**Background**

We are a service company that inspects damaged buildings and plant, and we build our own field equipment. Our crews need a remote-driven rescue robot with a camera mast, to search rooms for people before anyone walks in. We need one this year. Our own technicians will repair it, often away from base.

**Goals**

- Drive at 1.5 m/s on the flat. Climb a 15° ramp, and hold on it, with full payload.
- Cross 25 mm door sills and straddle 60 mm stones.
- Turn round inside a 4 m circle.
- Carry 10 kg low down, and 1 kg beside the mast cameras.
- Hold the mast cameras at least 1.0 m up, turning 80° and tilting 40° each way. They keep their aim when power fails.
- Stop and hold within 1 s when commands cease or a stop button is struck. The button sits at least 600 mm up. Restarting takes a deliberate act.
- Search for half an hour on a charge, mostly at a crawl.

**Constraints**

- Pass an 800 mm doorway, even with the steering hard over. At most 1,350 mm long, 1,400 mm high and 80 kg without payload.
- Traction is 36 V, 800 W, to suit our chargers.
- Carry our laptop (350 x 255 x 30 mm shut, 2.2 kg, sockets on its left side), which lifts out without tools.
- Carry our depth camera (330 x 64 x 38 mm, with two M4 threads 40 mm apart in its foot).
- Dry, dusty rooms with loose rubble, 0 to 35 °C. No rain.
- Cost matters: this is a middle-priced machine, not a showpiece.
- Our workshop turns, mills, saws, bends, welds and prints. Local firms cast, forge, mould, cut sheet, grind, plate, paint and assemble electronics.

**Design reasoning**

**Wheels, weight and the doorway**

I budget 60 kg, but my tally of the parts comes nearer 69 kg, still to be weighed. With 11 kg of payload I work with 80 kg. On a 15° ramp that pulls back with 80 × 9.81 × sin 15° = 203 N.

Tracks would cross rubble best, but for one machine the belts and their wheels would all be special. Knobby tyres on 6 inch rims are stock goods, as are small coil-over shocks. Four wheels with skid steering would need a motor, controller and brake for each side, and would drag the tyres sideways in every turn. I choose the layout of a child's electric quad: two steered front wheels and a driven solid rear axle. When one rear wheel hangs in the air, the other still pulls. The price is scrub in turns.

The wheelbase is 720 mm. The rear tyres measure 633 mm over their knobs, which leaves room in the doorway for the front wheels to swing out.

The frame is two rails of 22 x 2 mm S355 tube, each bent in one piece through belly, nose, seat and tail. Bolted aluminium profile would need a joint at every change of slope. The worst place is the seat. At its stop the rear spring gives about 14 N/mm × 50 mm = 700 N, half to each rail, 250 mm behind the rear post. That is 87 N m on 577 mm³, or 152 MPa.

The side boxes stand on two steel angles, 30 x 3 mm. I allow 15 kg a side, payload included, at three times its weight. Each angle then carries 220 N at 119 mm from the post: 26 N m on about 650 mm³, 40 MPa. Between the boxes the angles bear the payload tray. Loose on them, the 10 kg could slide off on the ramp, so the tray has a lip of 30 mm all round, and a strap through two slots in its floor.

**A drive that climbs and holds**

The 800 W motor has a 6:1 planetary reducer and gives 14.5 N m at 467 rpm. A chain from 11 teeth to 54 turns that into 95 rpm and, after losses, 68 N m. On a 182 mm radius over the cleats this is 1.8 m/s and 374 N.

The motor stands on the swing arm. On the frame it would change the chain's length with every bump; on the arm it adds unsprung weight, which I accept. At the 130 N m peak the chain pulls 130 / 0.082 = 1.6 kN. The screws of the motor's foot start 118 mm from the chain, so a welded bracket holds the reducer's face, 27.5 mm from it.

The axle is 20 mm C45. If one wheel bears the rear spring at its stop, that is 700 N × 222 / 280 = 555 N, and the keyway section sees 555 N × 162 mm / 642 mm³ = 140 MPa. Chain pull and traction, at the limit of grip, bring it to about 200 MPa; C45 yields above 300. In fatigue the keyway's notch doubles the ordinary 196 N × 162 mm / 642 mm³ = 49 MPa to about 100, of some 200 allowed.

A spring-applied brake of 4 N m sits on the motor's own shaft, ahead of all the gearing: 4 × 29.5 = 118 N m at the axle. The ramp asks 37 N m.

Each rear wheel carries eight moulded rubber cleats, 12 mm high. Between cleats the wheel drops about 4 mm, so the robot rumbles on hard floors. A steel skid under the chain guard takes the stones.

**Steering among stones**

If half the weight rests on the front tyres and they grind over an effective 35 mm, turning them on the spot takes 0.7 × 392 × 0.035 = 10 N m. A worm gear motor of 10 N m, through 11 to 22 teeth, gives the column about 18 N m at 60°/s. The worm holds the angle without power, but a wheel that strikes a stone would load its teeth. The column's sprocket therefore sits in a torque limiter that slips at 24 N m. The angle sensor reads the column itself, so it stays true after a slip. Once a horn of the pitman is on its stop, the limiter no longer protects the linkage, whose strength against such a blow must be worked out before release.

Each front wheel has two wishbones of 16 mm tube and 40 mm of travel. The M14 joint shanks are the weak link: 25 mm from ball to nut, with a section modulus of 151 mm³, they yield near 2.1 kN. A wall at full speed will bend them. That stays open: a bumper ahead of the tyres must take it, and isn't in the model yet.

**Eyes a metre up**

A telescopic mast would save height that the brief doesn't ask me to save. A fixed tube, 18 x 2.5 mm in 6061, is simpler. The loaded head weighs about 2 kg. At 3 g it puts 59 N × 0.57 m = 34 N m on the reamed end, 363 mm³, or 93 MPa. Stiffness is the weaker side: the mast sways at roughly 7 Hz, so sharp pictures need a halt.

The head turns on two ball bearings, so the pan servo gives torque only. Two servos tilt it. Without power they would let it nod: the 1 kg payload alone asks 9.81 × 0.070 × sin 48° = 0.51 N m, and the whole head about 0.65. Nose down on the 15° ramp and tilted 45°, it asks 0.65 × sin 60° / sin 48° = 0.76 N m. A spring-loaded friction stay on each side holds it. Pressed with 33 N, both would hold only 0.71 N m, so their springs press with 45 N: 2 × 2 × 0.2 × 45 N × 27 mm = 0.97 N m together. Moving against both loads takes 0.97 + 0.76 = 1.73 N m of the servos' rated 2.

**Stopping, power and boxes**

Three 12 V, 7 Ah lead batteries in series feed traction, and a fourth feeds the rest. They sit low, two in each side box. At the full 28 A they last only about 7 minutes by my estimate; a crawl draws far less.

The stop button, a reset relay and a watchdog share one circuit, which feeds the coils of contactor, relay and brake. If it opens, drive, steering and servos lose power and the brake closes. After the stop button, and at switch-on, only the reset button brings them back. After a lost link, power would return with the commands. The control board therefore leaves the watchdog unfed until the operator sends a separate restart command, so that nobody has to walk in to the robot. There is no radio stop apart from the command link.

The laptop lying flat would take 255 mm of the deck's length. Upright in its case it takes 52 mm, and a hand can draw it out between foam pads.

The metal boxes and the payload tray are 1.5 mm 5052, laser cut and folded, which needs no tools of their own; side boxes and wedge box are TIG welded too. Plain bends with a 1.5 mm inside radius and flat side walls keep them easy. Frame plates are laser cut S235. Hubs and spacers are turned. The chain guards are printed in PA12, because their curved halves would need much sheet work. Only the cleats need a mould and the eight equal rim halves a mandrel.

Traction leads are 6 mm², fused at 50 A in each side box. Cables enter the electric boxes through grommets, with a tie behind each, and those to the swing arm and the head hang in loops there.

**Order of work**

Frame, arms and skid are welded in jigs and coated, then bushes and bearings go in. The swing arm is built complete and hung. Front arms, column and steering follow, then the payload tray, side boxes and batteries, top box, laptop case and wedge box. The tray is wider than the gap between the upper rails, so it slides in from the side before the side boxes are there. Mast and wheels come last; the cables are laid before the lids close. The top box covers the right side box, so that pair of batteries comes out through a hatch in the outer wall.

**Against the brief**

- Speed: met, 1.8 m/s.
- Ramp: torque and brake met, 68 and 118 N m against 37. Grip to be tested; I estimate it needs a friction of 0.59.
- Sill: to be tested. Pushing the front wheels up takes 392 × tan 32° = 244 N, and the rear tyres grip about 275 N.
- Stones: not shown. There are about 72 mm under the skid, between cleats and with all springs at their stops, but the tyres' squash at 0.5 bar comes off that. It must be measured; above 12 mm, they need more pressure.
- Turning: about 3.3 m by geometry; to be tested, as the solid axle pushes wide.
- Payload: 1 kg on the head plate: strength met, as 3 g at the outer stud gives 29 N × 57 mm / 216 mm³ = 8 MPa and acrylic breaks near 70; lifting to be tested. The 10 kg lies strapped in the tray between the side boxes: strength met, hold to be tested on the ramp. There it pulls with 10 × 9.81 × sin 15° = 25 N, and a lip that takes all of this at its edge sees 25 N × 30 mm / 72 mm³ = 10 MPa. The load must come in packs no thicker than 60 mm, as they go in between the upper rails, 68 mm apart, past the cables there, and no longer than 185 mm, to stand within the lips. Whether the crews' packs fit is still to be asked.
- Aim without power: to be tested. By the sums above, the stays hold 0.97 N m, and the laden head asks 0.76 on the ramp. The friction of 0.2 is a guess: below 0.16 the stays slip, above 0.25 the servos pass their rating, so holding and lifting are both to be tested. Pan has no lock: to be tested on the ramp, and if it drifts, it needs a friction disc too.
- Mast cameras: met, 1.13 m at full downward tilt and 1.09 m with the springs at their stops. Pan 90°, tilt 45°.
- Stop within 1 s: to be tested on the flat. The watchdog takes about 0.2 s, before contactor and brake act. Missed at full speed down the ramp: with a friction of 0.7, only 203 N × (0.7 / 0.59 - 1) = 38 N slows the 80 kg, for nearly 4 s. The controller must limit the speed there to about 0.3 m/s, which it doesn't yet. Button at 700 mm: met. Deliberate restart: met, by the reset button after a stop and by the restart command after a lost link.
- Half an hour: to be tested. Hub, depth camera, router, logic and stop circuit take up to 2.6 Ah of the roughly 4 Ah that the fourth battery gives in that time; if steering and servos need more than the rest, it must be larger.
- Doorway: met, about 720 mm at full lock.
- Length and height: met, about 1,200 mm each, the length with the steering at full lock and the head panned 90°.
- Mass: about 69 kg, to be weighed.
- 36 V and 800 W, laptop, depth camera: met. The USB leads of the depth camera and the inertial sensor cross above the laptop and must be unplugged before it lifts out.
- Dust and 0 to 35 °C: to be tested, since the vented boxes let dust in.
- Cost: not costed; prices and lead times, for one this year, must be asked before release.
- Repair away from base: to be tried. Wheels come off with four screws each, batteries through lid or hatch.

design.py (build123d, millimetres) builds the pieces and their assembly, and ends with product, the parts list, where each made piece names the folder of its shop programs. Its other words: bodies: what moves as one, the first standing still; joins: how the copies of a body hold; joints: a tree, each at 0 in the pose drawn; stops: copies that meet at the end of a range; loops: pins that close a linkage; couples: gears, screws, belts and cables; rolls: how it runs on the floor; springs: their two ends; cables: drawn only; order: each copy with the way it comes from, and how far; show: about six seconds of the product at work; along: threaded on before the wire is fixed; carries: the load of its use; yearly: how many are made in a year; spec: the ratings, loads, sizes and flows of such a product; drives: what moves each axis; tools: tool points with their payload. Part 1 of 5:

FILE: design.py
"""Rescue robot: a child's electric quad with driven steering, a depth camera and a camera mast. It faces -x; its left is -y."""
import functools
import math
from collections import defaultdict

from build123d import *


# ---- Stance
WHEELBASE = 720
FRONT_R, FRONT_W, FRONT_Y = 165, 120, 240
REAR_R, REAR_W, REAR_Y = 170, 140, 245
CLEAT_T, CLEAT_W, CLEAT_ARC, CLEATS, CLEAT_SCREW = 12, 126, 20, 8, 24
CLEAT_SUNK, CLEAT_LUG, KNOB_L, TREAD_SCREW_L = 5.5, (4, 5.4, 20), 23, 13
AXLE_Z = REAR_R + CLEAT_T
STEER, PAN, TILT = 25, 15, 35
STEER_LOCK, PAN_LOCK, TILT_LOCK = 40, 90, 48  # the controller keeps the tilt 3 degrees short of its stops
ARM_SWING, REAR_SWING = (-5.5, 11.5), (-4, 8)  # droop and bump: the unladen robot stands at a third of its travel

# ---- Frame
TUBE_D, TUBE_WALL, RAIL_BEND, RAIL_Y = 22, 2, 44, 45
LOW_Z, NOSE_Z, TOP_Z, TAIL_Z = 146, 255, 412, 545
NOSE_X, HEEL_X, SEAT_X, TAIL_X = -122, 465, 625, 890
NOSE_RISE, TAIL_RISE = 29, 35
POST_X, NOSE_TUBE_Z = (190, 412), 208
NOTCH_LAND, VENT_D = 5, 3
BEARER_H, BEARER_T, BEARER_GAUGE, BEARER_L = 30, 3, 17, 440
PLATE_T, THICK_T, THIN_T = 4, 6, 3
BULKHEAD_W, BULKHEAD_RIM = 112, 16
BRACKET_T, BRACKET_IN, BRACKET_W, BRACKET_EYE, SHOCK_EYE = 2.5, 22.4, 22, 17, 22
NOSE_DECK, NOSE_DECK_W, NOSE_LIP = (-62, 122), 96, 24  # along the slope from the shock tower
DECK_X, DECK_WING = (485, 550, 610), 105
HANGER_W, HANGER_T, HANGER_Z, HANGER_HOLES = 114, 5, 382, [(y, z) for y in (-47, 47) for z in (395, 440)]
TAIL_PLATE, TAIL_PLATE_W, TAIL_T = (770, 903), 104, 5

# ---- Wishbones, knuckles and front hubs
PIVOT_Y, LOWER_Z, UPPER_Z, KINGPIN_Y = 40, 120, 210, 175
SLEEVE_D, SLEEVE_L, CRUSH_D, CRUSH_L = 22, 84, 14, 86.4
PIVOT_BUSH, COLUMN_BUSH = (14, 16, 12, 22, 1), (20, 23, 16.5, 30, 1.5)  # bore, seat, length, flange, its thickness
ARM_D, ARM_BEND, ARM_APEX, ARM_START = 16, 28, 74, 7
BOSS_D, BOSS_FROM, BOSS_TO = 20, 76, 103
SHOCK_TOP_Y, SHOCK_FOOT = 22, 85
BALL_JOINT, TIE_JOINT = (14, 19, 13.5, 36, 25.4, 60, 36), (8, 12, 9, 24, 15.88, 42, 25)  # ISO 12240-4: bore, ball width, eye width, eye, ball, height, thread
KNUCKLE_D, KNUCKLE_BORE, KNUCKLE_SEAT, KNUCKLE_STEP = 24, 14.25, 20, 28
KINGPIN_D, KINGPIN_SPACER = BALL_JOINT[0], (17, 14.2, 4)  # the spacer: outside, as the ball's face; bore; length
LEVER_L, LEVER_T, TIE_SPACER, TIE_AF, TIE_END, TIE_TAP = 68, 5, 4, 13, 26, 20
STUB_D, STUB_ROOT, STUB_START, STUB_SHOULDER, STUB_END = 12, 18, 8, 36, 100
FRONT_BEARING, REAR_BEARING = (12, 32, 10, 18.4), (20, 42, 12, 27)  # 6201-2RS and 6004-2RS: bore, outside, width, inner ring
BEARING_PRESS, BUSH_PRESS = 0.02, 0.08  # interference; bearing seats are N7, and end at a shoulder
FRONT_HUB_L, FRONT_FLANGE_T = 46, 12

# ---- Wheels: 6 inch rims
BEAD_R, RIM_HALF, RIM_LIP, RIM_WELL, RIM_STEP, RIM_T = 76, 46, 87, 56, 20, 1.5
PILOT_D, HUB_FLANGE, WHEEL_PCD, RIM_PCD, RIM_BEND = 40, 80, 64, 91, 2.5
VALVE_HOLE, VALVE_STEM, VALVE_BASE, VALVE_L, VALVE_THREAD = 11.5, 11.2, 15, 38, 7.7  # TR13 valve, with its 8V1 thread
KNOB_H, CARCASS_T, FRONT_ROWS, REAR_ROWS = 7, 6, 26, 24

# ---- Steering; u runs back from the column, v to the right, w up along it
LEAN, COLUMN_X, COLUMN_Z, COLUMN_D, COLUMN_REACH = 20, 121, 166, 20, 58
PITMAN_L, PITMAN_V, PITMAN_T, PITMAN_FLATS = 59, 14, 8, 14
STOP_ANGLE, STOP_FROM, HORN_L = STEER_LOCK + 3, 24, 46
HOLDER_D, HOLDER_L, HOLDER_STEM, MAGNET, MAGNET_GAP = 10, 12, 5, (6, 3), 2
PILLAR_L, PILLARS = 45, [(14, -52), (-28, -52), (80, 49)]  # from the column: toward the motor, and across
CUP_R, CUP_T, CUP_H, CUP_COLLAR, CUP_BOSS, CUP_SCREWS = (40, 24), 2, 30, 37, (12, 10), [(7, -34), (7, 34)]
INSERT, SHIELD_SCREWS, STEER_SLIDE, SENSOR_TURN = (5, 8), [(-25, -25), (-25, 25)], 2, 90
LIMITER_D, LIMITER_L, LIMITER_BUSH, LIMITER_SLIP = 52, 33, 36, 24  # it slips at 24 N m, which is 12 at the worm wheel
STEER_TEETH, STEER_LINKS, STEER_MOTOR_AT, STEER_CAN_AT = (11, 22), 30, 245, 233
WORM_R, WORM_OFFSET, WORM_Z, WORM_PCD, CAN_D, CAN_END = 40, 28, 22, 60, 78, 125

# ---- Swing arm and rear axle, all
SWING_X, SWING_TUBE, SWING_Y, SWING_L = 440, 20, 28, 240
REAR_SHOCK_X = 662
CARRIER_D, CARRIER_SEAT, CARRIER_L, CARRIER_BOLT, CARRIER_SLIDE = 54, 52, 160, 42, 6
CARRIER_BORE, CARRIER_WAIST = 38, (46, 66)  # the waist lies between the dropouts: diameter and length
DROPOUT_X, DROPOUT_H, DRAW_BAR_H = (-80, 52), 112, 20
AXLE_D, AXLE_END, KEY_W, KEY_L, KEY_DEPTH, KEY_TOP = 20, 276, 6, 32, 3.5, 12.8  # DIN 6885 keys
HUB_D, HUB_FACE, HUB_L, HUB_FLANGE_T, SPACER_D = 36, 36, 41, 10, 25
CHAIN_PITCH, CHAIN_ROLLER, CHAIN_INNER, CHAIN_H, CHAIN_W, TOOTH_T = 9.525, 6.35, 5.72, 8.26, 13.5, 5.3  # ISO 606 06B-1
DRIVE_TEETH, DRIVE_LINKS, SPROCKET_T = (11, 54), 72, 5
PINION_NECK, PINION_L, WHEEL_HUB, WHEEL_L, GRUB_Z, GRUB_L = 24, 22, 40, 20, 12, 6
DRIVE_SHAFT, STEER_SHAFT = (16, 5, 3, 22), (12, 4, 2.5, 18)  # shaft; its DIN 6885 key: width, depth in the shaft, length
MOTOR_D, MOTOR_L, REDUCER_D, REDUCER_L, MOTOR_FACE_Y, MOTOR_HEIGHT, MOTOR_FOOT = 107, 135, 80, 55, 96, 60, [(x, y) for x in (-44, 44) for y in (-58, 0)]
MOTOR_PILOT, MOTOR_PCD, MOTOR_BRACKET, MOTOR_CHEEK = (50, 5), 66, (90, 95), (48, 18)  # the bracket: width and height; its cheeks: length below and above
BRAKE_D, BRAKE_L, BRAKE_LEVER, ENCODER_D, ENCODER_L = 87, 42, 85, 44, 18
GUARD_Y, GUARD_R, GUARD_T, GUARD_FOOT, GUARD_SCREWS = (100, 133.5), (25, 93), 2.5, 5, [(x, 89) for x in (626, 664)]
GUARD_LUG, GUARD_LUGS = (12, 5, 12), [(40, 1), (240, 1), (240, 0)]  # the lugs: along the chain, and on which wall
SKID_T, SKID_BEND, SKID_GAP, SKID_RAMPS, SKID_SIDE, SKID_RIB = 2.5, 4, 3, (90, 55), (74, 42), (26, 20)  # lengths of both ramps under the guard, and under the dropouts; depths of a rib
SKID_TOP, SKID_BOLTS = -57, [(x, -70) for x in (-22, 22)]

# ---- Boxes
SHEET_T, LIP, LIP_NUT, CLINCH_D, GROMMET_D = 1.5, 20, 12, 5.4, 20
SIDE_X, SIDE_L, SIDE_DEEP, SIDE_H, SIDE_STEP, SIDE_W, SIDE_Y, SIDE_SKIRT = 205, 272, 192, 178, 88, 140, 175, 11
SIDE_NUT_Y, SIDE_BOLT_Y, SWITCH_AT, SWITCH_SCREW, SIDE_GROMMET, FUSE_X = 56, 28, (44, 138), 17, [(236, 140)], (208, 238)
HATCH_RIM, HATCH_SILL, HATCH_EDGE, CHARGER_AT = 15, 12, 8.5, (40, 140)
BATTERY, BATTERY_GAP, MAT_T, MAT_SQUEEZED, CHOCK_T = (151, 65, 94), 6.6, 8, 6, 15
TERMINAL_D, TERMINAL_H, BOOT_D, BOOT_H, SPOUT_Z = 10, 8, 16, 11, 4.5
CLAMP_T, CLAMP_W, CLAMP_ARM, CLAMP_ARM_X = 10, 20, 46, (28, 58)
TRAY_L, TRAY_W, TRAY_LIP, TRAY_BOLT_Y = 192, 200, 30, 80
STRAP_W, STRAP_T, STRAP_Y = 25, 1, 88
SUPPLY_SOCKET, WASHER = (16.5, 8.5), (18, 6.4, 1.6)
TOP_AT, TOP_L, TOP_W, TOP_H, TOP_SPLIT, TOP_GAP, TOP_NUT_X = (202, 60), 284, 225, 107, 58, 8, (29, 85, 265)
TOP_SKIRT, STRIP_LAP = 20, 12
TOP_FLOOR_GROMMET, TOP_SIDE_GROMMET, TOP_END_GROMMET = (225, 115), [(128, 74), (236, 74)], [(185, 84), (150, 84)]
BOARD, BOARD_T, BOARD_AT, BOARD_INSET, STANDOFF_L = (110, 100), 1.6, (90, 108), 5, 8
SCREW_TERMINALS = {name: (-49, 12 * (k - 1)) for k, name in enumerate(("router", "hub", "supply"))}
SOCKETS = {**{name: (15 * k - 37.5, -44) for k, name in enumerate(("angle", "air", "range", "brake", "bridge", "drive"))},
           **{name: (15.5 * k - 39, 44) for k, name in enumerate(("gas", "encoder", "head", "stop", "relay", "contactor"))}, "reset": (-40, 34)}
RESET_AT, RESET_D, RESET_DEEP = (28, 60), 16, 26  # in the top box's right wall, between the wheels
USB_SOCKET = (40, -10)
CASE_X, CASE_D, CASE_W, CASE_H, CASE_SCREW_Z, CASE_BOLT_Y = 555, 52, 370, 256, (42, 78, 244), 85
CASE_FLANGE, CASE_VENT_Z, LAPTOP, SIDE_VENTS = 24, 44, (30, 350, 255), [(40, 131 + 14 * k) for k in range(8)]
PAD, PAD_RAMP, PAD_Y, SEAT, SEAT_LIP, NOTCH = (55, 11, 15), 15, 85, (55, 10, 20), (6.5, 34), (84, 45)
LAPTOP_LID, PORT_WINDOW, PORT_Z = 10, (20, 66), {"Network plug": 85, "USB plug": 115}
PLUGS = {"Network plug": ((8.1, 11.7, 14), (12, 14, 24)), "USB plug": ((4.5, 12, 9), (8, 16, 28))}  # RJ45 and USB-A: nose and grip
STOP_AT, STOP_BOX, STOP_BASE_H, STOP_RISE, STOP_HEAD, STOP_HOLES = (40, 148, 179), (68, 53), 27, 39, 40, [(x, y) for x in (-27, 27) for y in (-20, 20)]
STOP_LEG, STOP_SCREWS = 55, [(y, z) for y in (-20, 20) for z in (-18, -44)]
BIN_Y, BIN_Z, BIN_L, BIN_W, BIN_H, BIN_T, BIN_SCREWS = -161, 540, 113, 162, 132, 4, [(y, z) for y in (-165, -100) for z in (560, 655)]
WEDGE_AT, WEDGE_L, WEDGE_H, WEDGE_W, WEDGE_SLOPE, WEDGE_LIP, WEDGE_NUT_Y = (748, 305), 160, 175, 180, 60, 26, 72
WEDGE_GROMMET, WEDGE_CHARGER_AT, WEDGE_VENT_Z = [(-72, 100), (72, 100)], (85, 45), 145
ANGLE, ANGLE_T, OUTRIGGER_L, OUTRIGGER_Z, LEG_Z, LEG_SCREW_Z = 25, 3, 122, 404, 284, (332, 350)

# ---- Cameras, mast and head
STAND_X, STAND_Y, STAND_Z, STAND_W, STAND_SHELF, STAND_FOOT, STAND_T = -14, 26, 374, 26, 34, 60, 4
BALL_D, BALL_H, TAIL_CAMERA_X, TAIL_STALK = 50, 36, 888, 20
PILLAR_X, PILLAR_D, SHELF_Z, SHELF_X, SHELF_W = 503, 16, 662, (388, 518), 84
POST_FLATS = 11
DEPTH_X, DEPTH_BAR, DEPTH_Z, DEPTH_FOOT = 436, (64, 330, 38), 41, 20
MAST_X, MAST_D, MAST_WALL, MAST_L, MAST_PIN = 798, 18, 2.5, 459, 12
LOOM_D, TIE_T, GRIP_W, MAST_TIES, RAIL_TIES = 13, 1.2, 7.6, (135, 235, 325, 420), (340, 455)
FOOT_D, FOOT_T, FOOT_PLUG, FOOT_PCD, CAP_T, CAP_PLUG, MAST_SEAT = 48, 6, 45, 36, 3, 22, 14
PAN_BEARING, PAN_PRESS, CIRCLIP = (12, 21, 5, 14.9), 0.01, (11.5, 1, 1.1)  # 6801-2RS in a K7 seat; DIN 471: groove, thickness, width of the groove
PAN_D, PAN_L, PAN_FLANGE, PAN_PILOT, PAN_PCD = 26, 24, (40, 5), (24, 2), 33
PAN_SHOULDER, PAN_LAND, PAN_PIN, PAN_FLAT, PAN_STANDOFF, COUPLER = 1.5, 3, (6, 8), 2.5, 25, (12, 13)
YOKE_L, YOKE_W, YOKE_AXIS, YOKE_H = 172, 42, 50, 72
CHEEK_W, CHEEK_H, CHEEK_FLANGE, CHEEK_SCREW = 44, 30, 24, 12
HEAD_L, HEAD_W, HEAD_T, HEAD_CAMERA_X, HEAD_CAMERA_Y = 380, 90, 4, -24, 138
HEAD_STUDS = [(0, y) for y in (176, 72, 0, -36)]  # the last two hold the thermal sensor
STAY_R, STAY_AT, STAY_RIM, STAY_PLAY, STAY_POST = 27, -55, 8, 0.4, 15  # a friction stay in each cheek
STAY_SCREW, STAY_WASHER, STAY_SPRING = (6, 16), (12, 6.4, 1.6), (9, 1.1, 5)  # ISO 7379 shoulder; ISO 7089; outside, wire and coils
SERVO, SERVO_AXIS, SERVO_UP, SERVO_EAR, SERVO_HORN, HORN_R = (40.4, 20, 36.7), 10.1, 10, 2.5, 16.6, 16  # standard servo
SERVO_HOLES = [(x, y) for x in (-34.85, 14.65) for y in (-5, 5)]

# ---- Electric modules: length, width, height. Each has an ear at both ends for an M4 screw
EAR, EAR_T, EAR_HOLE = 11, 2, 6
GAS_SENSOR, AIR_SENSOR, RANGE_SENSOR, LAMP = (62, 24, 14), (66, 22, 14), (14, 22, 14), (22, 18, 18)
GAS_AT, AIR_AT, RANGE_Z, LAMP_Y = (18, -2), (74, -28), 307, -176
HEAT_SENSOR, HEAT_LENS = (24, 52, 14), (10, 4)
MICROPHONE, MICROPHONE_OUT, MICROPHONE_TURN = (24, 24, 22), 26, 70  # on one ear, under the top box's rear right screw
FUSE, BRIDGE, CONVERTER, RELAY, FUSE_BLOCK = (50, 24, 30), (50, 50, 42), (60, 40, 22), (52, 34, 32), (70, 34, 32)
TOP_MODULES = {"Steering bridge": (BRIDGE, 205, 68), "Servo converter": (CONVERTER, 205, 162), "Stop relay": (RELAY, 100, 178), "Fuse block": (FUSE_BLOCK, 100, 38)}
CONTROLLER, CONTACTOR, CONTROLLER_Z, CONTACTOR_Z = (120, 56, 38), (36, 36, 44), 42, 112
JUNCTION, JUNCTION_Y = (14, 24, 18), -42
POWER_PLUG, POWER_PLUG_AT = (20, 24, 8), (17, 80)
ROUTER, USB_HUB, ANGLE_SENSOR, USB_HUB_AT = (100, 28, 86), (110, 40, 22), (22, 22, 12), (70, 170)

X, Y, Z = Vector(1, 0, 0), Vector(0, 1, 0), Vector(0, 0, 1)
LOW = (Align.CENTER, Align.CENTER, Align.MIN)
CUT = Mode.SUBTRACT


def sin(a):
    return math.sin(math.radians(a))


def cos(a):
    return math.cos(math.radians(a))


def tan(a):
    return math.tan(math.radians(a))


def polar(r, a):
    return r * cos(a), r * sin(a)


def circle_of(pcd, count, start=0):
    return [polar(pcd / 2, start + 360 * k / count) for k in range(count)]


def root(f, lo, hi):
    """Where f changes its sign between lo and hi."""
    for _ in range(60):
        mid = (lo + hi) / 2
        lo, hi = (mid, hi) if f(mid) * f(lo) > 0 else (lo, mid)
    return lo


def at(point, z=Z, x=None):
    """A place: its origin, and where its z and x point."""
    z = Vector(z).normalized()
    x = Vector(x) if x is not None else X if abs(z.X) < 0.95 else Y
    return Plane(origin=Vector(point), x_dir=x - z * x.dot(z), z_dir=z).location


def point(place, x=0, y=0, z=0):
    return (place * Pos(x, y, z)).position


def way(place, x=0, y=0, z=1):
    return point(place, x, y, z) - place.position


def pitch_r(teeth):
    return CHAIN_PITCH / 2 / sin(180 / teeth)


def chain_centres(teeth, links):
    """The distance between two sprockets at which a chain of so many links is taut."""
    def spare(c):
        a = math.asin((pitch_r(teeth[0]) - pitch_r(teeth[1])) / c)
        return 2 * c * math.cos(a) / CHAIN_PITCH + teeth[0] * (0.5 + a / math.pi) + teeth[1] * (0.5 - a / math.pi) - links
    return root(spare, pitch_r(teeth[1]), links * CHAIN_PITCH)


def ears(module, x=0, y=0, turn=0):
    """The two screw holes of a module that stands at x, y."""
    return [(x + s * (module[0] / 2 + EAR_HOLE) * cos(turn), y + s * (module[0] / 2 + EAR_HOLE) * sin(turn)) for s in (-1, 1)]


# ---- Places that follow from the sizes
RAIL_PATH = [(HEEL_X, LOW_Z), (NOSE_X, LOW_Z), (NOSE_X, NOSE_Z), (NOSE_X + (TOP_Z - NOSE_Z) / tan(NOSE_RISE), TOP_Z), (SEAT_X, TOP_Z), (SEAT_X + (TAIL_Z - TOP_Z) / tan(TAIL_RISE), TAIL_Z), (TAIL_X, TAIL_Z)]
TOWER_Z = NOSE_Z - NOSE_X * tan(NOSE_RISE)
REAR_TOWER_Z = TOP_Z + (REAR_SHOCK_X - SEAT_X) * tan(TAIL_RISE)
HANGER_TOP = TOP_Z + (WEDGE_AT[0] - HANGER_T / 2 - SEAT_X) * tan(TAIL_RISE)
FLOOR_Z = LOW_Z + TUBE_D / 2 + BEARER_H
BEARER_X = (POST_X[0] + TUBE_D / 2 + BEARER_GAUGE, POST_X[1] - TUBE_D / 2 - BEARER_GAUGE)
DECK_Z = TOP_Z + TUBE_D / 2 + THICK_T
NOSE = at((0, 0, TOWER_Z), (-sin(NOSE_RISE), 0, cos(NOSE_RISE))) * Pos(0, 0, TUBE_D / 2 + PLATE_T)  # on the nose deck
STAND_AT = (STAND_X - NOSE.position.X) / cos(NOSE_RISE)
STAND_HOLES = [(STAND_AT + STAND_FOOT - 8, STAND_Y + s * 6) for s in (-1, 1)]
COLUMN = at((COLUMN_X, 0, COLUMN_Z), (sin(LEAN), 0, cos(LEAN)))
LOW_BUSH_W = (POST_X[0] - COLUMN_X - COLUMN_REACH * cos(LEAN)) / sin(LEAN)
TOP_BUSH_W = (TOP_Z - COLUMN_Z + COLUMN_REACH * sin(LEAN)) / cos(LEAN)
PITMAN_W = TIE_JOINT[1] / 2 + TIE_SPACER
COLUMN_SPACER_L = round(LOW_BUSH_W - THICK_T / 2 - COLUMN_BUSH[4] - 0.2 - PITMAN_W - PITMAN_T, 1)
STEER_CHAIN_W = TOP_BUSH_W + THICK_T / 2 + COLUMN_BUSH[4] + 0.1 + WHEEL_L - TOOTH_T / 2
MOTOR_PLATE_W = TOP_BUSH_W + THICK_T / 2 + PILLAR_L
COLUMN_TOP, COLUMN_KEY_W, COLUMN_KEY_L = round(MOTOR_PLATE_W + PLATE_T - MAGNET_GAP - HOLDER_L), round(STEER_CHAIN_W - 6), 18
STEER_C = chain_centres(STEER_TEETH, STEER_LINKS)
STEER_MOTOR = polar(STEER_C, STEER_MOTOR_AT)
WORM_HOLES = [(STEER_C + u, v) for u, v in circle_of(WORM_PCD, 3, STEER_CAN_AT - STEER_MOTOR_AT + 90)]
KNUCKLE_L = UPPER_Z - LOWER_Z - BALL_JOINT[1]
TIE_Z = KNUCKLE_STEP - TIE_SPACER - TIE_JOINT[1] / 2
FRONT_HUB_FACE = FRONT_Y - KINGPIN_Y - RIM_T - STUB_SHOULDER
SWING_TOP = AXLE_Z + SWING_TUBE / 2 + PLATE_T
DROPOUT_Y = SWING_Y + SWING_TUBE / 2
FLANGE_Y = DROPOUT_Y + PLATE_T
CHAIN_Y = CARRIER_L / 2 + HUB_FACE + SPROCKET_T / 2
WHEEL_HUB_Y = REAR_Y - RIM_T - HUB_FACE
AXLE_SEAT = WHEEL_HUB_Y + HUB_L - 1
AXLE_KEYS = [s * (y + HUB_L / 2 - 1.5) for s, y in ((-1, WHEEL_HUB_Y), (1, CARRIER_L / 2), (1, WHEEL_HUB_Y))]
DRIVE_C = chain_centres(DRIVE_TEETH, DRIVE_LINKS)
MOTOR_Z = SWING_TOP + MOTOR_HEIGHT
MOTOR_X = WHEELBASE - math.sqrt(DRIVE_C ** 2 - (MOTOR_Z - AXLE_Z) ** 2)
REDUCER_Y, FACE_SCREWS = MOTOR_FACE_Y - MOTOR_PILOT[1], circle_of(MOTOR_PCD, 4, 45)
DRIVE_CHAIN = at((MOTOR_X, CHAIN_Y, MOTOR_Z), -Y, (WHEELBASE - MOTOR_X, 0, AXLE_Z - MOTOR_Z))
GUARD_BOLTS = [at((x, 0, CHAIN_Y - GUARD_Y[wall] + (1 - 2 * wall) * (GUARD_LUG[2] / 2 + 0.5)), Y) for x, wall in GUARD_LUGS]
CUP_HOLES, PILLAR_HOLES = [[tuple(Vector(p).rotate(Axis.Z, STEER_MOTOR_AT))[:2] for p in places] for places in (CUP_SCREWS, PILLARS)]
CASE_FEET = [[(x, y) for y in (-CASE_BOLT_Y, 0, CASE_BOLT_Y)] for x in (CASE_FLANGE / 2, CASE_D - CASE_FLANGE / 2)]
HATCH_SCREWS = [(HATCH_EDGE, 30), (SIDE_DEEP - HATCH_EDGE, 30), (SIDE_L - HATCH_EDGE, SIDE_STEP + 18)] + [(x, SIDE_H - HATCH_EDGE) for x in (30, SIDE_L / 2, SIDE_L - 30)]
SIDE_NUTS = [(x, y) for x in (LIP_NUT, SIDE_L - LIP_NUT) for y in (-SIDE_NUT_Y, SIDE_NUT_Y)]
SIDE_BOLTS = [(x - SIDE_X, y) for x in BEARER_X for y in (-SIDE_BOLT_Y, 0, SIDE_BOLT_Y)]
TOP_FOOT_HOLES = [(x + SIDE_X - TOP_AT[0], y + SIDE_Y - TOP_AT[1]) for x, y in SIDE_NUTS]
TOP_NUTS = [(x, y) for x in TOP_NUT_X for y in (LIP_NUT, TOP_W - LIP_NUT)]
TOP_MODULE_NUTS = [p for module in TOP_MODULES.values() for p in ears(*module)]
BOARD_HOLES = [(a * (BOARD[0] / 2 - BOARD_INSET), b * (BOARD[1] / 2 - BOARD_INSET)) for a in (-1, 1) for b in (-1, 1)]
WEDGE_FACE = WEDGE_H / sin(WEDGE_SLOPE)
WEDGE_LID = at((WEDGE_L, 0, 0), (sin(WEDGE_SLOPE), 0, cos(WEDGE_SLOPE)), (-cos(WEDGE_SLOPE), 0, sin(WEDGE_SLOPE)))
WEDGE_NUTS = [(s, y) for s in (WEDGE_LIP - 8, WEDGE_FACE - WEDGE_LIP + 10) for y in (-WEDGE_NUT_Y, WEDGE_NUT_Y)]
WEDGE_MODULE_NUTS = ears(CONTROLLER, 0, CONTROLLER_Z) + ears(CONTACTOR, 0, CONTACTOR_Z)
LEG_Y = -SIDE_W / 2 + ANGLE / 2 + 2
CHEEK_Y = YOKE_L / 2 + SERVO_HORN
STAY_STUD = polar(STAY_R, STAY_AT)
STAY_SPRING_L = STAY_SCREW[1] - THIN_T - 3 * STAY_WASHER[2]
HEAT_Y, HEAT_FRONT = (HEAD_STUDS[2][1] + HEAD_STUDS[3][1]) / 2, 2 - HEAD_W / 2
HEAD_SCREWS = [(x, s * (CHEEK_Y + CHEEK_FLANGE - 8)) for x in (-CHEEK_SCREW, CHEEK_SCREW) for s in (-1, 1)]


def knuckle_place(side, angle):
    return Pos(0, side * KINGPIN_Y, FRONT_R) * Rot(0, 0, angle)


def outer_ball(side, angle):
    return point(knuckle_place(side, angle), LEVER_L, 0, TIE_Z)


def inner_ball(side, steer):
    return point(COLUMN * Rot(0, 0, -steer), -PITMAN_L, side * PITMAN_V)


TIE_L = round((outer_ball(1, 0) - inner_ball(1, 0)).length, 1)


def wheel_angle(side, steer):
    """How far the column turns that side's knuckle to the left."""
    return root(lambda a: (outer_ball(side, a) - inner_ball(side, steer)).length - TIE_L, -50, 50)


def front_eyes(side, lift=0):
    """The upper and the lower eye of a front shock, with the wishbone lifted by that angle."""
    foot = Vector(0, SHOCK_FOOT, BOSS_D / 2 + BRACKET_EYE).rotate(Axis.X, lift)
    return Vector(0, side * SHOCK_TOP_Y, TOWER_Z - TUBE_D / 2 - BRACKET_EYE), Vector(0, side * (PIVOT_Y + foot.Y), LOWER_Z + foot.Z)


def rear_eyes(lift=0):
    foot = Vector(REAR_SHOCK_X - SWING_X, 0, SWING_TOP + BRACKET_EYE - AXLE_Z).rotate(Axis.Y, -lift)
    return Vector(REAR_SHOCK_X, 0, REAR_TOWER_Z - TUBE_D / 2 - BRACKET_EYE), Vector(SWING_X, 0, AXLE_Z) + foot


def span(ends):
    return (ends[0] - ends[1]).length


# Shocks: length as drawn, shortest, longest, damper, spring diameter, wire, coils.
# A front spring bears 160 N unladen, 205 N laden and 460 N at its stop; the rear one 255, 320 and 690 N.
FRONT_SHOCK = (*(span(front_eyes(1, a)) for a in (0, *ARM_SWING[::-1])), 20, 30, 4, 9)
REAR_SHOCK = (*(span(rear_eyes(a)) for a in (0, *REAR_SWING[::-1])), 26, 42, 5, 9)
SHOCK_SEAT, SHOCK_PISTON = 28, 8


# ---- Sketches that many pieces share
def rounded_edges(corners, closed=True):
    """Lines and arcs through corners (x, y) or (x, y, radius)."""
    ends = []
    for k, corner in enumerate(corners):
        p = Vector(corner[:2])
        if len(corner) < 3 or not corner[2]:
            ends.append((p, None, p))
            continue
        a, b = ((Vector(corners[j % len(corners)][:2]) - p).normalized() for j in (k - 1, k + 1))
        half = a.get_angle(b) / 2
        ends.append((p + a * (corner[2] / tan(half)), p + (a + b).normalized() * (corner[2] / sin(half) - corner[2]), p + b * (corner[2] / tan(half))))
    edges = []
    for k, (start, middle, end) in enumerate(ends):
        if middle is not None:
            edges.append(Edge.make_three_point_arc(start, middle, end))
        following = ends[(k + 1) % len(ends)][0]
        if (closed or k < len(ends) - 1) and (following - end).length > 1e-6:
            edges.append(Edge.make_line(end, following))
    return edges


def outline(*corners):
    """A face within corners (x, y) or (x, y, radius)."""
    area = sum(a[0] * b[1] - a[1] * b[0] for a, b in zip(corners, corners[1:] + corners[:1]))
    return Face(Wire(rounded_edges(corners if area > 0 else corners[::-1])))


def mirrored(*half):
    """Corners above the x axis, and the same below it."""
    return [*half, *((c[0], -c[1], *c[2:]) for c in half[::-1] if c[1])]


def belt(radii, centres, grow=0):
    """The face within a belt round a circle at the origin and another along +x."""
    a = math.degrees(math.acos((radii[0] - radii[1]) / centres))
    near, far = [[Vector(x, 0) + Vector(polar(r + grow, t)) for t in turns] for x, r, turns in zip((0, centres), radii, ((a, 180, -a), (-a, 0, a)))]
    return Face(Wire([Edge.make_three_point_arc(*near), Edge.make_line(near[2], far[0]), Edge.make_three_point_arc(*far), Edge.make_line(far[2], near[0])]))


def faces_of_sheet(path, t, r):
    """The corners of both faces of a sheet that is bent along path with the inside radius r; its thickness lies to the left."""
    ways = [(Vector(b) - Vector(a)).normalized() for a, b in zip(path, path[1:])]
    near, far = [], []
    for p, a, b in zip(path, ways[:1] + ways, ways + ways[-1:]):
        turn = a.cross(b).Z
        q = Vector(p) + Z.cross(a + b) * (t / (1 + a.dot(b)))
        near.append((*p, 0 if abs(turn) < 1e-9 else r + t * (turn > 0)))
        far.append((q.X, q.Y, 0 if abs(turn) < 1e-9 else r + t * (turn < 0)))
    return near, far


def folded(path, t, r=None):
    """The section of that sheet."""
    near, far = faces_of_sheet(path, t, r or t)
    return outline(*near, *far[::-1])


def section(outside, bore=None):
    """Half the section of a turned piece, from (radius, z) points outside and inside, both with z rising."""
    return Plane.XZ * outline(*outside, *(bore or [(0, outside[0][1]), (0, outside[-1][1])])[::-1])


def ring(d, bore, length, edge=0.4):
    """The profiles of a plain sleeve with broken edges."""
    return ([(d / 2 - edge, 0), (d / 2, edge), (d / 2, length - edge), (d / 2 - edge, length)], [(bore / 2, 0), (bore / 2, length)])


def holes(d, places):
    """Round holes in the sketch at hand."""
    with Locations(*places):
        Circle(d / 2, mode=CUT)


def slots(d, travel, turn, places):
    """Holes in the sketch at hand that let a screw move so far each way."""
    with Locations(*places):
        SlotCenterToCenter(2 * travel, d, rotation=turn, mode=CUT)


def flatted_hole(d, across):
    """A hole with two flats, which face along x, at the origin of the sketch at hand."""
    add(Face(Wire.make_circle(d / 2)) & Face.make_rect(across, 2 * d), mode=CUT)


def drill(d, depth, places):
    """Holes in the piece at hand, each from its place down that place's z."""
    with Locations(*places):
        Cylinder(d / 2, depth, align=(Align.CENTER, Align.CENTER, Align.MAX), mode=CUT)


def blind(d, depth, places, tap=0, tap_depth=0):
    """Blind holes that end in the drill's point, tapped if tap is given."""
    mouth = [(tap / 2, -tap_depth), (tap / 2, 0)] if tap else []
    tool = Solid.revolve(Plane.XZ * outline((0, -depth - d / 2 / tan(59)), (d / 2, -depth), (d / 2, -tap_depth), *mouth, (0, 0)), 360, Axis.Z)
    with Locations(*places):
        add(tool, mode=CUT)


def tooth_gaps(teeth):
    """The gaps of an ISO 606 sprocket, one along +x, and its radius over the tips."""
    p, seat, flank = pitch_r(teeth), 0.505 * CHAIN_ROLLER, 0.12 * CHAIN_ROLLER * (teeth + 2)
    tips, half = p + 0.3 * CHAIN_ROLLER, 70 - 45 / teeth
    end = Vector(p - seat * cos(half), seat * sin(half))
    centre = Vector(p - (seat + flank) * cos(half), (seat + flank) * sin(half))
    on_flank = lambda a: centre + (end - centre).rotate(Axis.Z, a)
    last = root(lambda a: on_flank(a).length - tips - 0.2, 0, 40)
    side, tip = on_flank(last / 2), on_flank(last)
    flip = lambda v: Vector(v.X, -v.Y)
    gap = Face(Wire([Edge.make_three_point_arc(end, (p - seat, 0), flip(end)), Edge.make_three_point_arc(flip(end), flip(side), flip(tip)),
                     *Wire.make_polygon([flip(tip), flip(tip) + X, tip + X, tip], close=False).edges(), Edge.make_three_point_arc(tip, side, end)]))
    return [gap.rotate(Axis.Z, 360 * k / teeth) for k in range(teeth)], tips


# ---- Frame
def make_rail():
    """Belly, nose, seat and tail of one side, from one tube."""
    with BuildPart() as rail:
        with BuildLine(Plane.XZ) as path:
            FilletPolyline(*RAIL_PATH, radius=RAIL_BEND)
        with BuildSketch(Plane((HEEL_X, 0, LOW_Z), z_dir=-X)):
            Circle(TUBE_D / 2)
            Circle(TUBE_D / 2 - TUBE_WALL, mode=CUT)
        sweep(path=path.wire())
    return rail.part


def notched_tube(centres):
    """A tube along z, notched at both ends for tubes along x that lie so far apart."""
    with BuildPart() as tube:
        with BuildSketch(Plane.XY.offset(NOTCH_LAND)):
            Circle(TUBE_D / 2)
            Circle(TUBE_D / 2 - TUBE_WALL, mode=CUT)
        extrude(amount=centres - 2 * NOTCH_LAND)
        drill(TUBE_D + 0.25, 2 * TUBE_D, [at((TUBE_D, 0, z), X) for z in (0, centres)])
        drill(VENT_D, TUBE_D, [at((TUBE_D, 0, centres / 2), X)])
    return tube.part


def make_post():
    return notched_tube(TOP_Z - LOW_Z)


def make_cross_tube():
    return notched_tube(2 * RAIL_Y)


BEARER_HOLES = [s * SIDE_Y + y for s in (-1, 1) for y in (-SIDE_BOLT_Y, 0, SIDE_BOLT_Y)] + [-TRAY_BOLT_Y, TRAY_BOLT_Y]


def make_bearer():
    """An angle that carries both side boxes and the payload tray; its upright leg is welded to the posts and the rails. It is drawn upside down, with its corner on the y axis."""
    with BuildPart() as bearer:
        with BuildSketch(Plane.XZ):
            add(outline((0, 0), (BEARER_H, 0), (BEARER_H, BEARER_T), (BEARER_T, BEARER_T), (BEARER_T, BEARER_H), (0, BEARER_H)))
        extrude(amount=BEARER_L / 2, both=True)
        drill(6.6, BEARER_T, [(BEARER_GAUGE, y, BEARER_T) for y in BEARER_HOLES])
    return bearer.part


def make_bulkhead():
    """Carries the four wishbone pivots; its origin lies between the lower ones."""
    rise, rail = UPPER_Z - LOWER_Z, LOW_Z - LOWER_Z
    with BuildPart() as plate:
        with BuildSketch():
            with Locations((0, rise / 2)):
                RectangleRounded(BULKHEAD_W, rise + 2 * BULKHEAD_RIM, 12)
                RectangleRounded(42, rise - 6, 10, mode=CUT)
            with Locations(*[(s * (RAIL_Y + 10), rail) for s in (-1, 1)]):
                SlotCenterToCenter(20, TUBE_D + 0.4, mode=CUT)
            holes(10.5, [(s * PIVOT_Y, z) for s in (-1, 1) for z in (0, rise)])
        extrude(amount=PLATE_T)
    return plate.part


def make_pivot_plate():
    """Gusset behind a rear post, for the swing arm's bolt, which is its origin."""
    front, low = POST_X[1] + TUBE_D / 2 - SWING_X, LOW_Z + TUBE_D / 2 - AXLE_Z
    with BuildPart() as plate:
        with BuildSketch():
            add(outline((front + 6, low), (18, low), (18, 14, 15), (front + 5, 64), (front, 64), (front, low + 6)))
            holes(10.5, [(0, 0)])
        extrude(amount=PLATE_T)
    return plate.part


def make_shock_bracket():
    out, top = BRACKET_IN / 2 + BRACKET_T, BRACKET_EYE + 10
    with BuildPart() as bracket:
        with BuildSketch(Plane.YZ):
            add(folded([(-out, top), (-out, 0), (out, 0), (out, top)], BRACKET_T))
        extrude(amount=BRACKET_W / 2, both=True)
        fillet(bracket.edges().filter_by(Axis.Y).group_by(Axis.Z)[-1], 10)
        drill(8.1, 2 * out, [at((0, out, BRACKET_EYE), Y)])
    return bracket.part


def make_low_column_plate():
    back = COLUMN_REACH - TUBE_D / 2
    with BuildPart() as plate:
        with BuildSketch():
            add(outline(*mirrored((back, 22), (-22, 22, 20))))
            holes(COLUMN_BUSH[1], [(0, 0)])
        extrude(amount=THICK_T)
    return plate.part


def make_top_column_plate():
    """Holds the upper bush, the chain's guard and the three pillars of the steering motor; it is the floor under the steering shield."""
    back = COLUMN_REACH - TUBE_D / 2
    with BuildPart() as plate:
        with BuildSketch():
            add(outline((back, 28), (22, 30, 4), (6, 44, 8), (-26, 57, 8), (-43, 57, 8), (-64, 12, 8), (-58, -10, 8), (2, -104, 8), (21, -104, 8), (21, -80, 8), (14, -68, 8), (14, -29, 4), (back, -29)))
            holes(COLUMN_BUSH[1], [(0, 0)])
            holes(6, PILLAR_HOLES)
            holes(4.5, CUP_HOLES)
        extrude(amount=THICK_T)
    return plate.part


def make_nose_deck():
    """Its origin lies on its top, over the shock tower."""
    with BuildPart() as deck:
        with BuildSketch(Plane.XZ):
            add(folded([(NOSE_DECK[0], NOSE_LIP - PLATE_T), (NOSE_DECK[0], -PLATE_T), (NOSE_DECK[1], -PLATE_T)], PLATE_T))
        extrude(amount=NOSE_DECK_W / 2, both=True)
        fillet(deck.edges().filter_by(Axis.X).group_by(Axis.Z)[-1] + deck.edges().filter_by(Axis.Z).group_by(Axis.X)[-1], 6)
        drill(4, PLATE_T, STAND_HOLES + ears(GAS_SENSOR, *GAS_AT) + ears(AIR_SENSOR, *AIR_AT))
    return deck.part


def make_deck():
    """Ties the rails together under the camera post, which is its origin, and the laptop case."""
    front, wing, back = (x - PILLAR_X for x in DECK_X)
    with BuildPart() as deck:
        with BuildSketch():
            add(outline(*mirrored((back, DECK_WING, 8), (wing, DECK_WING, 8), (wing - 20, RAIL_Y + 4, 10), (front, RAIL_Y + 4, 8))))
            flatted_hole(PILLAR_D + 0.2, POST_FLATS + 0.1)
            holes(5, [(CASE_X + x - PILLAR_X, y) for row in CASE_FEET for x, y in row])
            with Locations(*[(CASE_X + CASE_D / 2 - PILLAR_X, s * (RAIL_Y + y)) for s in (-1, 1) for y in (-24, 22)]):  # windows
                RectangleRounded(38, 20, 5, mode=CUT)
            with Locations((wing - 12, 0)):
                RectangleRounded(30, 2 * RAIL_Y - 30, 8, mode=CUT)
        extrude(amount=THICK_T)
    return deck.part


def make_hanger():
    """Hangs the wedge box under the tail."""
    high = HANGER_TOP - HANGER_Z
    sag = TUBE_D / 2 / cos(TAIL_RISE) + HANGER_T / 2 * tan(TAIL_RISE) - TUBE_D / 2
    with BuildPart() as plate:
        with BuildSketch():
            add(outline((-HANGER_W / 2, 0, 6), (HANGER_W / 2, 0, 6), (HANGER_W / 2, high - 35), (HANGER_W / 2 + 6, high - 20), (HANGER_W / 2 + 6, high - 3, 2),
                        (-HANGER_W / 2 - 6, high - 3, 2), (-HANGER_W / 2 - 6, high - 20), (-HANGER_W / 2, high - 35)))
            with Locations(*[(s * RAIL_Y, high - sag + 5) for s in (-1, 1)]):
                SlotCenterToCenter(10, TUBE_D + 0.4, rotation=90, mode=CUT)
            with Locations((0, high / 2 - 10)):
                RectangleRounded(68, high - 50, 6, mode=CUT)
            holes(5, [(y, z - HANGER_Z) for y, z in HANGER_HOLES])
        extrude(amount=HANGER_T)
    return plate.part


def make_tail_plate():
    """Its origin is the mast."""
    with BuildPart() as plate:
        with BuildSketch():
            add(outline(*mirrored((TAIL_PLATE[1] - MAST_X, TAIL_PLATE_W / 2, 20), (TAIL_PLATE[0] - MAST_X, TAIL_PLATE_W / 2, 12))))
            holes(5.5, [(TAIL_CAMERA_X - MAST_X, 0)])
            holes(5, circle_of(FOOT_PCD, 4, 45))
            with Locations((FOOT_D / 2 + 32, 0)):  # window
                RectangleRounded(42, 2 * RAIL_Y - 30, 10, mode=CUT)
        extrude(amount=TAIL_T)
    return plate.part


# ---- Front suspension
SLEEVE = ring(SLEEVE_D, PIVOT_BUSH[1], SLEEVE_L)
CRUSH_TUBE = ring(CRUSH_D - 0.06, 10.2, CRUSH_L)
ARM_BOSS = ([(BOSS_D / 2 - 0.5, BOSS_FROM), (BOSS_D / 2, BOSS_FROM + 0.5), (BOSS_D / 2, BOSS_TO - 0.5), (BOSS_D / 2 - 0.5, BOSS_TO)],
            [(KINGPIN_D / 2, BOSS_FROM), (KINGPIN_D / 2, BOSS_TO)])
KNUCKLE_POST = ([(KINGPIN_SPACER[0] / 2, -KNUCKLE_L / 2), (KNUCKLE_D / 2, 8 - KNUCKLE_L / 2), (KNUCKLE_D / 2, KNUCKLE_STEP), (KNUCKLE_SEAT / 2, KNUCKLE_STEP),
                 (KNUCKLE_SEAT / 2, KNUCKLE_L / 2 - 1.5), (KINGPIN_SPACER[0] / 2, KNUCKLE_L / 2)], [(KNUCKLE_BORE / 2, -KNUCKLE_L / 2), (KNUCKLE_BORE / 2, KNUCKLE_L / 2)])
SHANK_HOLE = (KINGPIN_D + 0.5, ARM_D / 2 - 0.5)
STUB_THREAD = STUB_SHOULDER + FRONT_HUB_L - 1
STUB_AXLE = ([(STUB_ROOT / 2, STUB_START), (STUB_ROOT / 2, STUB_SHOULDER - 0.4), (STUB_ROOT / 2 - 0.4, STUB_SHOULDER), (STUB_D / 2 - 0.01, STUB_SHOULDER), (STUB_D / 2 - 0.01, STUB_END - 1.2), (STUB_D / 2 - 1.2, STUB_END)], None)


def bearing_bore(bearing, middle, length, press=BEARING_PRESS):
    """The bore of a housing with a seat at each end."""
    r, w = (bearing[1] - press) / 2, bearing[2]
    return [(r + 0.5, 0), (r, 0.5), (r, w), (middle / 2, w), (middle / 2, length - w), (r, length - w), (r, length - 0.5), (r + 0.5, length)]


def flange(face, thick):
    return [(HUB_FLANGE / 2 - 0.6, face - thick), (HUB_FLANGE / 2, face - thick + 0.6), (HUB_FLANGE / 2, face - 0.6), (HUB_FLANGE / 2 - 0.6, face), (PILOT_D / 2 - 0.1, face)]


FRONT_HUB = ([(21.4, 0), (22, 0.6), (22, FRONT_HUB_FACE - FRONT_FLANGE_T), *flange(FRONT_HUB_FACE, FRONT_FLANGE_T), (PILOT_D / 2 - 0.1, FRONT_HUB_L - 0.6), (PILOT_D / 2 - 0.7, FRONT_HUB_L)], bearing_bore(FRONT_BEARING, 27, FRONT_HUB_L))
FRONT_SPACER = ring(18, STUB_D + 0.2, FRONT_HUB_L - 2 * FRONT_BEARING[2])


def turned(profiles):
    with BuildPart() as piece:
        revolve(section(*profiles), Axis.Z)
    return piece.part


def make_pivot_sleeve():
    return turned(SLEEVE)


def make_crush_tube():
    return turned(CRUSH_TUBE)


def make_wishbone_tube():
    """A U whose legs are notched for the pivot sleeve, which lies along y. Under the boss, its bow is open for the end of the ball joint's shank."""
    straight = ARM_APEX - ARM_BEND
    with BuildPart() as arm:
        with BuildLine() as path:
            Line((ARM_START, -ARM_BEND), (straight, -ARM_BEND))
            CenterArc((straight, 0), ARM_BEND, -90, 180)
            Line((straight, ARM_BEND), (ARM_START, ARM_BEND))
        with BuildSketch(Plane((ARM_START, -ARM_BEND, 0), z_dir=X)):
            Circle(ARM_D / 2)
            Circle(ARM_D / 2 - TUBE_WALL, mode=CUT)
        sweep(path=path.wire())
        drill(SLEEVE_D + 0.25, SLEEVE_L, [at((0, SLEEVE_L / 2, 0), Y)])
        drill(VENT_D, ARM_D, [(ARM_APEX / 3, ARM_BEND, 0)])
        blind(*SHANK_HOLE, [at((ARM_APEX + ARM_D / 2, 0, 0), X)])
    return arm.part


def make_wishbone_boss():
    """Tapped M14 right through for the ball joint, and notched for the wishbone's bow."""
    with BuildPart() as boss:
        revolve(section(*ARM_BOSS), Axis.Z)
        drill(ARM_D + 0.25, 2 * BOSS_D, [at((BOSS_D, 0, ARM_APEX), X)])
    return boss.part


def make_knuckle_post():
    return turned(KNUCKLE_POST)


def make_stub_axle():
    """Its origin lies on the kingpin, which runs along x; the tip is threaded M12."""
    with BuildPart() as stub:
        revolve(section(*STUB_AXLE), Axis.Z)
        drill(KNUCKLE_D + 0.25, 2 * STUB_ROOT, [at((STUB_ROOT, 0, 0), X)])
    return stub.part


def make_steering_lever():
    """Its inboard edge, toward +y, is waisted: at full lock and full bump it passes the upper ball joint's nut."""
    with BuildPart() as lever:
        with BuildSketch():
            add(outline((LEVER_L + 11, 10, 9), (17, 9, 15), (4, 15, 12), (-15, 15, 14), (-15, -15, 14), (30, -15, 40), (LEVER_L + 11, -10, 9)))
            holes(KNUCKLE_SEAT + 0.3, [(0, 0)])
            holes(8.4, [(LEVER_L, 0)])
        extrude(amount=LEVER_T)
    return lever.part


def make_front_hub():
    with BuildPart() as hub:
        revolve(section(*FRONT_HUB), Axis.Z)
        drill(8, FRONT_FLANGE_T, [(x, y, FRONT_HUB_FACE) for x, y in circle_of(WHEEL_PCD, 4, 45)])
    return hub.part


def make_front_spacer():
    return turned(FRONT_SPACER)


# ---- Wheels
RIM_PATH = [(PILOT_D / 2, 0), (RIM_WELL, 0), (RIM_WELL, RIM_STEP), (BEAD_R, RIM_STEP), (BEAD_R, RIM_HALF), (RIM_LIP, RIM_HALF), (RIM_LIP + 3, RIM_HALF + 6)]
VALVE_R = (RIM_WELL + BEAD_R - RIM_T) / 2  # in the middle of the step's flat


def make_rim_half():
    with BuildPart() as rim:
        revolve(Plane.XZ * folded(RIM_PATH, RIM_T, RIM_BEND), Axis.Z)
        drill(8.5, RIM_T, [(x, y, RIM_T) for x, y in circle_of(WHEEL_PCD, 4, 45)])
        drill(5.5, RIM_T, [(x, y, RIM_T) for x, y in circle_of(RIM_PCD, 4)])
        drill(VALVE_HOLE, RIM_T, [(VALVE_R, 0, RIM_STEP + RIM_T)])
    return rim.part

def make_cleat():
    """A studded rubber pad, cold-vulcanised to the knobs. Its lugs bear on two of them, and its screws end above the casing. Its origin is the wheel's centre."""
    rows, columns, groove, deep = 5, 9, 3, 3
    with BuildPart() as cleat:
        with BuildSketch():
            Circle(AXLE_Z)
            Circle(REAR_R, mode=CUT)
            add(outline((0, 0), polar(2 * AXLE_Z, -CLEAT_ARC / 2), polar(2 * AXLE_Z, CLEAT_ARC / 2)), mode=Mode.INTERSECT)
            with PolarLocations(AXLE_Z, rows - 1, CLEAT_ARC / rows - CLEAT_ARC / 2, CLEAT_ARC * (rows - 1) / rows):
                add(outline(*mirrored((deep, groove / 2 + 1), (-deep, groove / 2 - 0.5))), mode=CUT)
        extrude(amount=CLEAT_W / 2, both=True)
        with BuildSketch(Plane.XZ):
            with Locations((AXLE_Z, 0)), GridLocations(0, CLEAT_W / columns, 1, columns - 1):
                Rectangle(2 * deep - 1, groove)
        revolve(axis=Axis.Z, mode=CUT)
        with Locations(*[(REAR_R - CLEAT_LUG[0] / 2 + 0.5, a * ((KNOB_L + CLEAT_LUG[1]) / 2 + 0.1), b * CLEAT_SCREW) for a in (-1, 1) for b in (-1, 1)]):
            Box(CLEAT_LUG[0] + 1, *CLEAT_LUG[1:])
        for d, depth in ((5.2, CLEAT_T + 1), (10.5, CLEAT_SUNK)):
            drill(d, depth, [at((AXLE_Z, 0, s * CLEAT_SCREW), X) for s in (-1, 1)])
    return cleat.part


# ---- Steering
COLUMN_END = PITMAN_W - 20
STEERING_COLUMN = ([(4.8, COLUMN_END), (6, COLUMN_END + 1.2), (6, PITMAN_W + 0.5), (COLUMN_D / 2 - 0.53, PITMAN_W + 0.5), (COLUMN_D / 2 - 0.03, PITMAN_W + 1),
                    (COLUMN_D / 2 - 0.03, COLUMN_TOP - 1), (COLUMN_D / 2 - 1.03, COLUMN_TOP)], None)
POCKET_D = MAGNET[0] + 0.1
MAGNET_HOLDER = ([(MAGNET[0] / 2 - 0.4, -HOLDER_STEM), (MAGNET[0] / 2, 0.4 - HOLDER_STEM), (MAGNET[0] / 2, 0), (HOLDER_D / 2, 0), (HOLDER_D / 2, HOLDER_L)],
                 [(0, -HOLDER_STEM), (0, HOLDER_L - MAGNET[1]), (POCKET_D / 2, HOLDER_L - MAGNET[1]), (POCKET_D / 2, HOLDER_L)])
COLUMN_SPACER = ring(26, COLUMN_D + 0.25, COLUMN_SPACER_L)


def make_steering_column():
    """Flats and an M12 thread for the pitman below; keyway, and a pocket for the magnet holder, above."""
    with BuildPart() as column:
        revolve(section(*STEERING_COLUMN), Axis.Z)
        with Locations(*[(s * (PITMAN_FLATS / 2 + 2 - 0.05), 0, PITMAN_W) for s in (-1, 1)]):
            Box(4, COLUMN_D, PITMAN_T, align=LOW, mode=CUT)
        with BuildSketch(Plane((COLUMN_D / 2 - KEY_DEPTH, 0, COLUMN_KEY_W), x_dir=Z, z_dir=X)):
            SlotOverall(COLUMN_KEY_L, KEY_W)
        extrude(amount=KEY_W, mode=CUT)
        drill(POCKET_D, HOLDER_STEM + 0.5, [(0, 0, COLUMN_TOP)])
    return column.part


def make_column_spacer():
    return turned(COLUMN_SPACER)


def make_magnet_holder():
    """Keeps the angle sensor's magnet away from the steel of the column."""
    return turned(MAGNET_HOLDER)


def make_steering_stop():
    """A tongue under the low column plate, between the pitman's horns. It is drawn in u and w."""
    top = LOW_BUSH_W - THICK_T / 2
    with BuildPart() as stop:
        with BuildSketch():
            add(outline((STOP_FROM, top), (STOP_FROM, PITMAN_W - 1, 2), (HORN_L + 4, PITMAN_W - 1, 4), (COLUMN_REACH + 4, top - 12, 4), (COLUMN_REACH + 4, top)))
            holes(TUBE_D + 0.2, [(COLUMN_REACH, LOW_BUSH_W)])
        extrude(amount=THICK_T)
    return stop.part


CUP_NOTCH = LIMITER_D + 3


def make_steering_guard():
    """The motor's half of the case round the steering chain. It is slid over the fitted chain from +x, under the motor's can; its collar shuts fingers out from the pinion's hub."""
    reach = STEER_C + STEER_SLIDE
    with BuildPart() as cup:
        extrude(belt(CUP_R, STEER_C, CUP_T), amount=CUP_H, dir=Z)
        with BuildSketch(Plane.XY.offset(CUP_H)), Locations((reach / 2, 0)):
            SlotCenterToCenter(reach, PINION_NECK + 3 + 2 * CUP_T)
        extrude(amount=CUP_COLLAR - CUP_H)
        with BuildSketch(Plane.XY.offset(CUP_T)):
            add(belt(CUP_R, STEER_C))
        extrude(amount=CUP_H - 2 * CUP_T, mode=CUT)
        with BuildSketch(Plane.XY.offset(CUP_T)):
            Circle(CUP_NOTCH / 2)
            with Locations((reach / 2, 0)):
                SlotCenterToCenter(reach, PINION_NECK + 3)
        extrude(amount=CUP_COLLAR, mode=CUT)
        with Locations(*CUP_SCREWS):
            Cylinder(CUP_BOSS[0] / 2, CUP_BOSS[1], align=LOW)
        drill(INSERT[0], CUP_BOSS[1], [(*p, CUP_BOSS[1]) for p in CUP_SCREWS])
        drill(WHEEL_HUB + 3, CUP_T, [(0, 0, CUP_T)])
        split(bisect_by=Plane.YZ)
    return cup.part


def make_steering_shield():
    """The column's half of that case. It hangs under the sensor plate, and lifts off with it."""
    r, top = CUP_R[0], PILLAR_L + PLATE_T
    with BuildPart() as shield:
        revolve(section([(r + CUP_T, 1), (r + CUP_T, top)], [(r, 1), (r, CUP_H - CUP_T), (CUP_NOTCH / 2, CUP_H - CUP_T), (CUP_NOTCH / 2, CUP_H), (r, CUP_H), (r, top)]), Axis.Z)
        split(bisect_by=Plane.YZ.offset(-0.5), keep=Keep.BOTTOM)
        with Locations(*[(*p, CUP_H) for p in SHIELD_SCREWS]):
            Cylinder(CUP_BOSS[0] / 2, top - CUP_H, align=LOW)
        drill(INSERT[0], INSERT[1] + 1, [(*p, top) for p in SHIELD_SCREWS])
    return shield.part


def make_pitman():
    """Its two horns meet the steering stop 3 degrees beyond the controller's limits."""
    def horn(r, wide=0):
        return tuple(Vector(r, THICK_T / 2 + wide).rotate(Axis.Z, STOP_ANGLE))[:2]

    with BuildSketch() as seat:
        Circle(COLUMN_D / 2 + 0.1)
        Rectangle(PITMAN_FLATS + 0.1, 2 * COLUMN_D, mode=Mode.INTERSECT)
    with BuildPart() as pitman:
        with BuildSketch():
            add(outline(*mirrored((19, 7, 4), (*horn(19), 2), (*horn(HORN_L), 2), (*horn(HORN_L, 12), 5), (-6, 22, 10), (-PITMAN_L - 11, PITMAN_V + 13, 10))))
            add(seat.sketch, mode=CUT)
            holes(8.4, [(-PITMAN_L, s * PITMAN_V) for s in (-1, 1)])
        extrude(amount=PITMAN_T)
    return pitman.part


def make_tie_rod():
    """Half a turn of the outer rod end sets the toe by half a degree."""
    length = TIE_L - 2 * TIE_END
    with BuildPart() as rod:
        with BuildSketch():
            RegularPolygon(TIE_AF / 2, 6, major_radius=False)
        extrude(amount=length)
        blind(6.8, TIE_TAP + 5, [at((0, 0, 0), -Z), at((0, 0, length))], 8, TIE_TAP)
    return rod.part


def make_steering_motor_plate():
    """It slides on the pillars to tension the chain, and leaves the column's sprocket open. The motor lies along +x of the column."""
    with BuildPart() as plate:
        with BuildSketch():
            add(outline((20, 46, 8), (86, 62, 10), (96, 42, 8), (95, -28, 8), (20, -62, 12), (-38, -62, 9), (-38, -43, 9), (3, -43, 8), (20, -26, 8)))
            slots(6.6, STEER_SLIDE, 0, PILLARS)
            holes(6.6, WORM_HOLES)
            holes(25, [(STEER_C, 0)])
        extrude(amount=PLATE_T)
    return plate.part


def make_sensor_plate():
    """Covers the torque limiter, and lifts straight off past the worm's housing. Two pillar screws keep it on the column's axis while the motor plate slides under it."""
    edge = CUP_R[0] + 2 * CUP_T
    with BuildPart() as plate:
        with BuildSketch():
            add(outline((19, edge, 4), (-edge, edge, edge - 4), (-edge, -30, 20), (-35, -62, 8), (24, -62, 8), (24, -42, 4), (8, -42, 4), (8, -14, 4), (19, 6, 4)))
            holes(4.5, SHIELD_SCREWS)
            holes(6.2, PILLARS[:2])
            holes(13, [(0, 0)])
            holes(4, ears(ANGLE_SENSOR, 0, 0, SENSOR_TURN))
        extrude(amount=THIN_T)
    return plate.part


# ---- Swing arm and rear axle
CARRIER = ([(CARRIER_SEAT / 2 - 0.6, 0), (CARRIER_SEAT / 2, 0.6), (CARRIER_SEAT / 2, CARRIER_L / 2 - FLANGE_Y), (CARRIER_D / 2, CARRIER_L / 2 - FLANGE_Y), (CARRIER_D / 2, CARRIER_L / 2 + FLANGE_Y),
            (CARRIER_SEAT / 2, CARRIER_L / 2 + FLANGE_Y), (CARRIER_SEAT / 2, CARRIER_L - 0.6), (CARRIER_SEAT / 2 - 0.6, CARRIER_L)], bearing_bore(REAR_BEARING, CARRIER_BORE, CARRIER_L))
CARRIER_SPACER = ring(SPACER_D, AXLE_D + 1, CARRIER_L - 2 * REAR_BEARING[2])
AXLE_SPACER = ring(SPACER_D, AXLE_D + 1, WHEEL_HUB_Y - CARRIER_L / 2 - HUB_L)
LONG_SPACER = ring(SPACER_D, AXLE_D + 1, WHEEL_HUB_Y - CARRIER_L / 2)
AXLE_HALF = [(AXLE_D / 2, AXLE_SEAT - 1), (AXLE_D / 2 - 0.6, AXLE_SEAT), (8, AXLE_SEAT), (8, AXLE_END - 1.5), (6.5, AXLE_END)]
REAR_AXLE = ([(r, -z) for r, z in AXLE_HALF[::-1]] + AXLE_HALF, None)
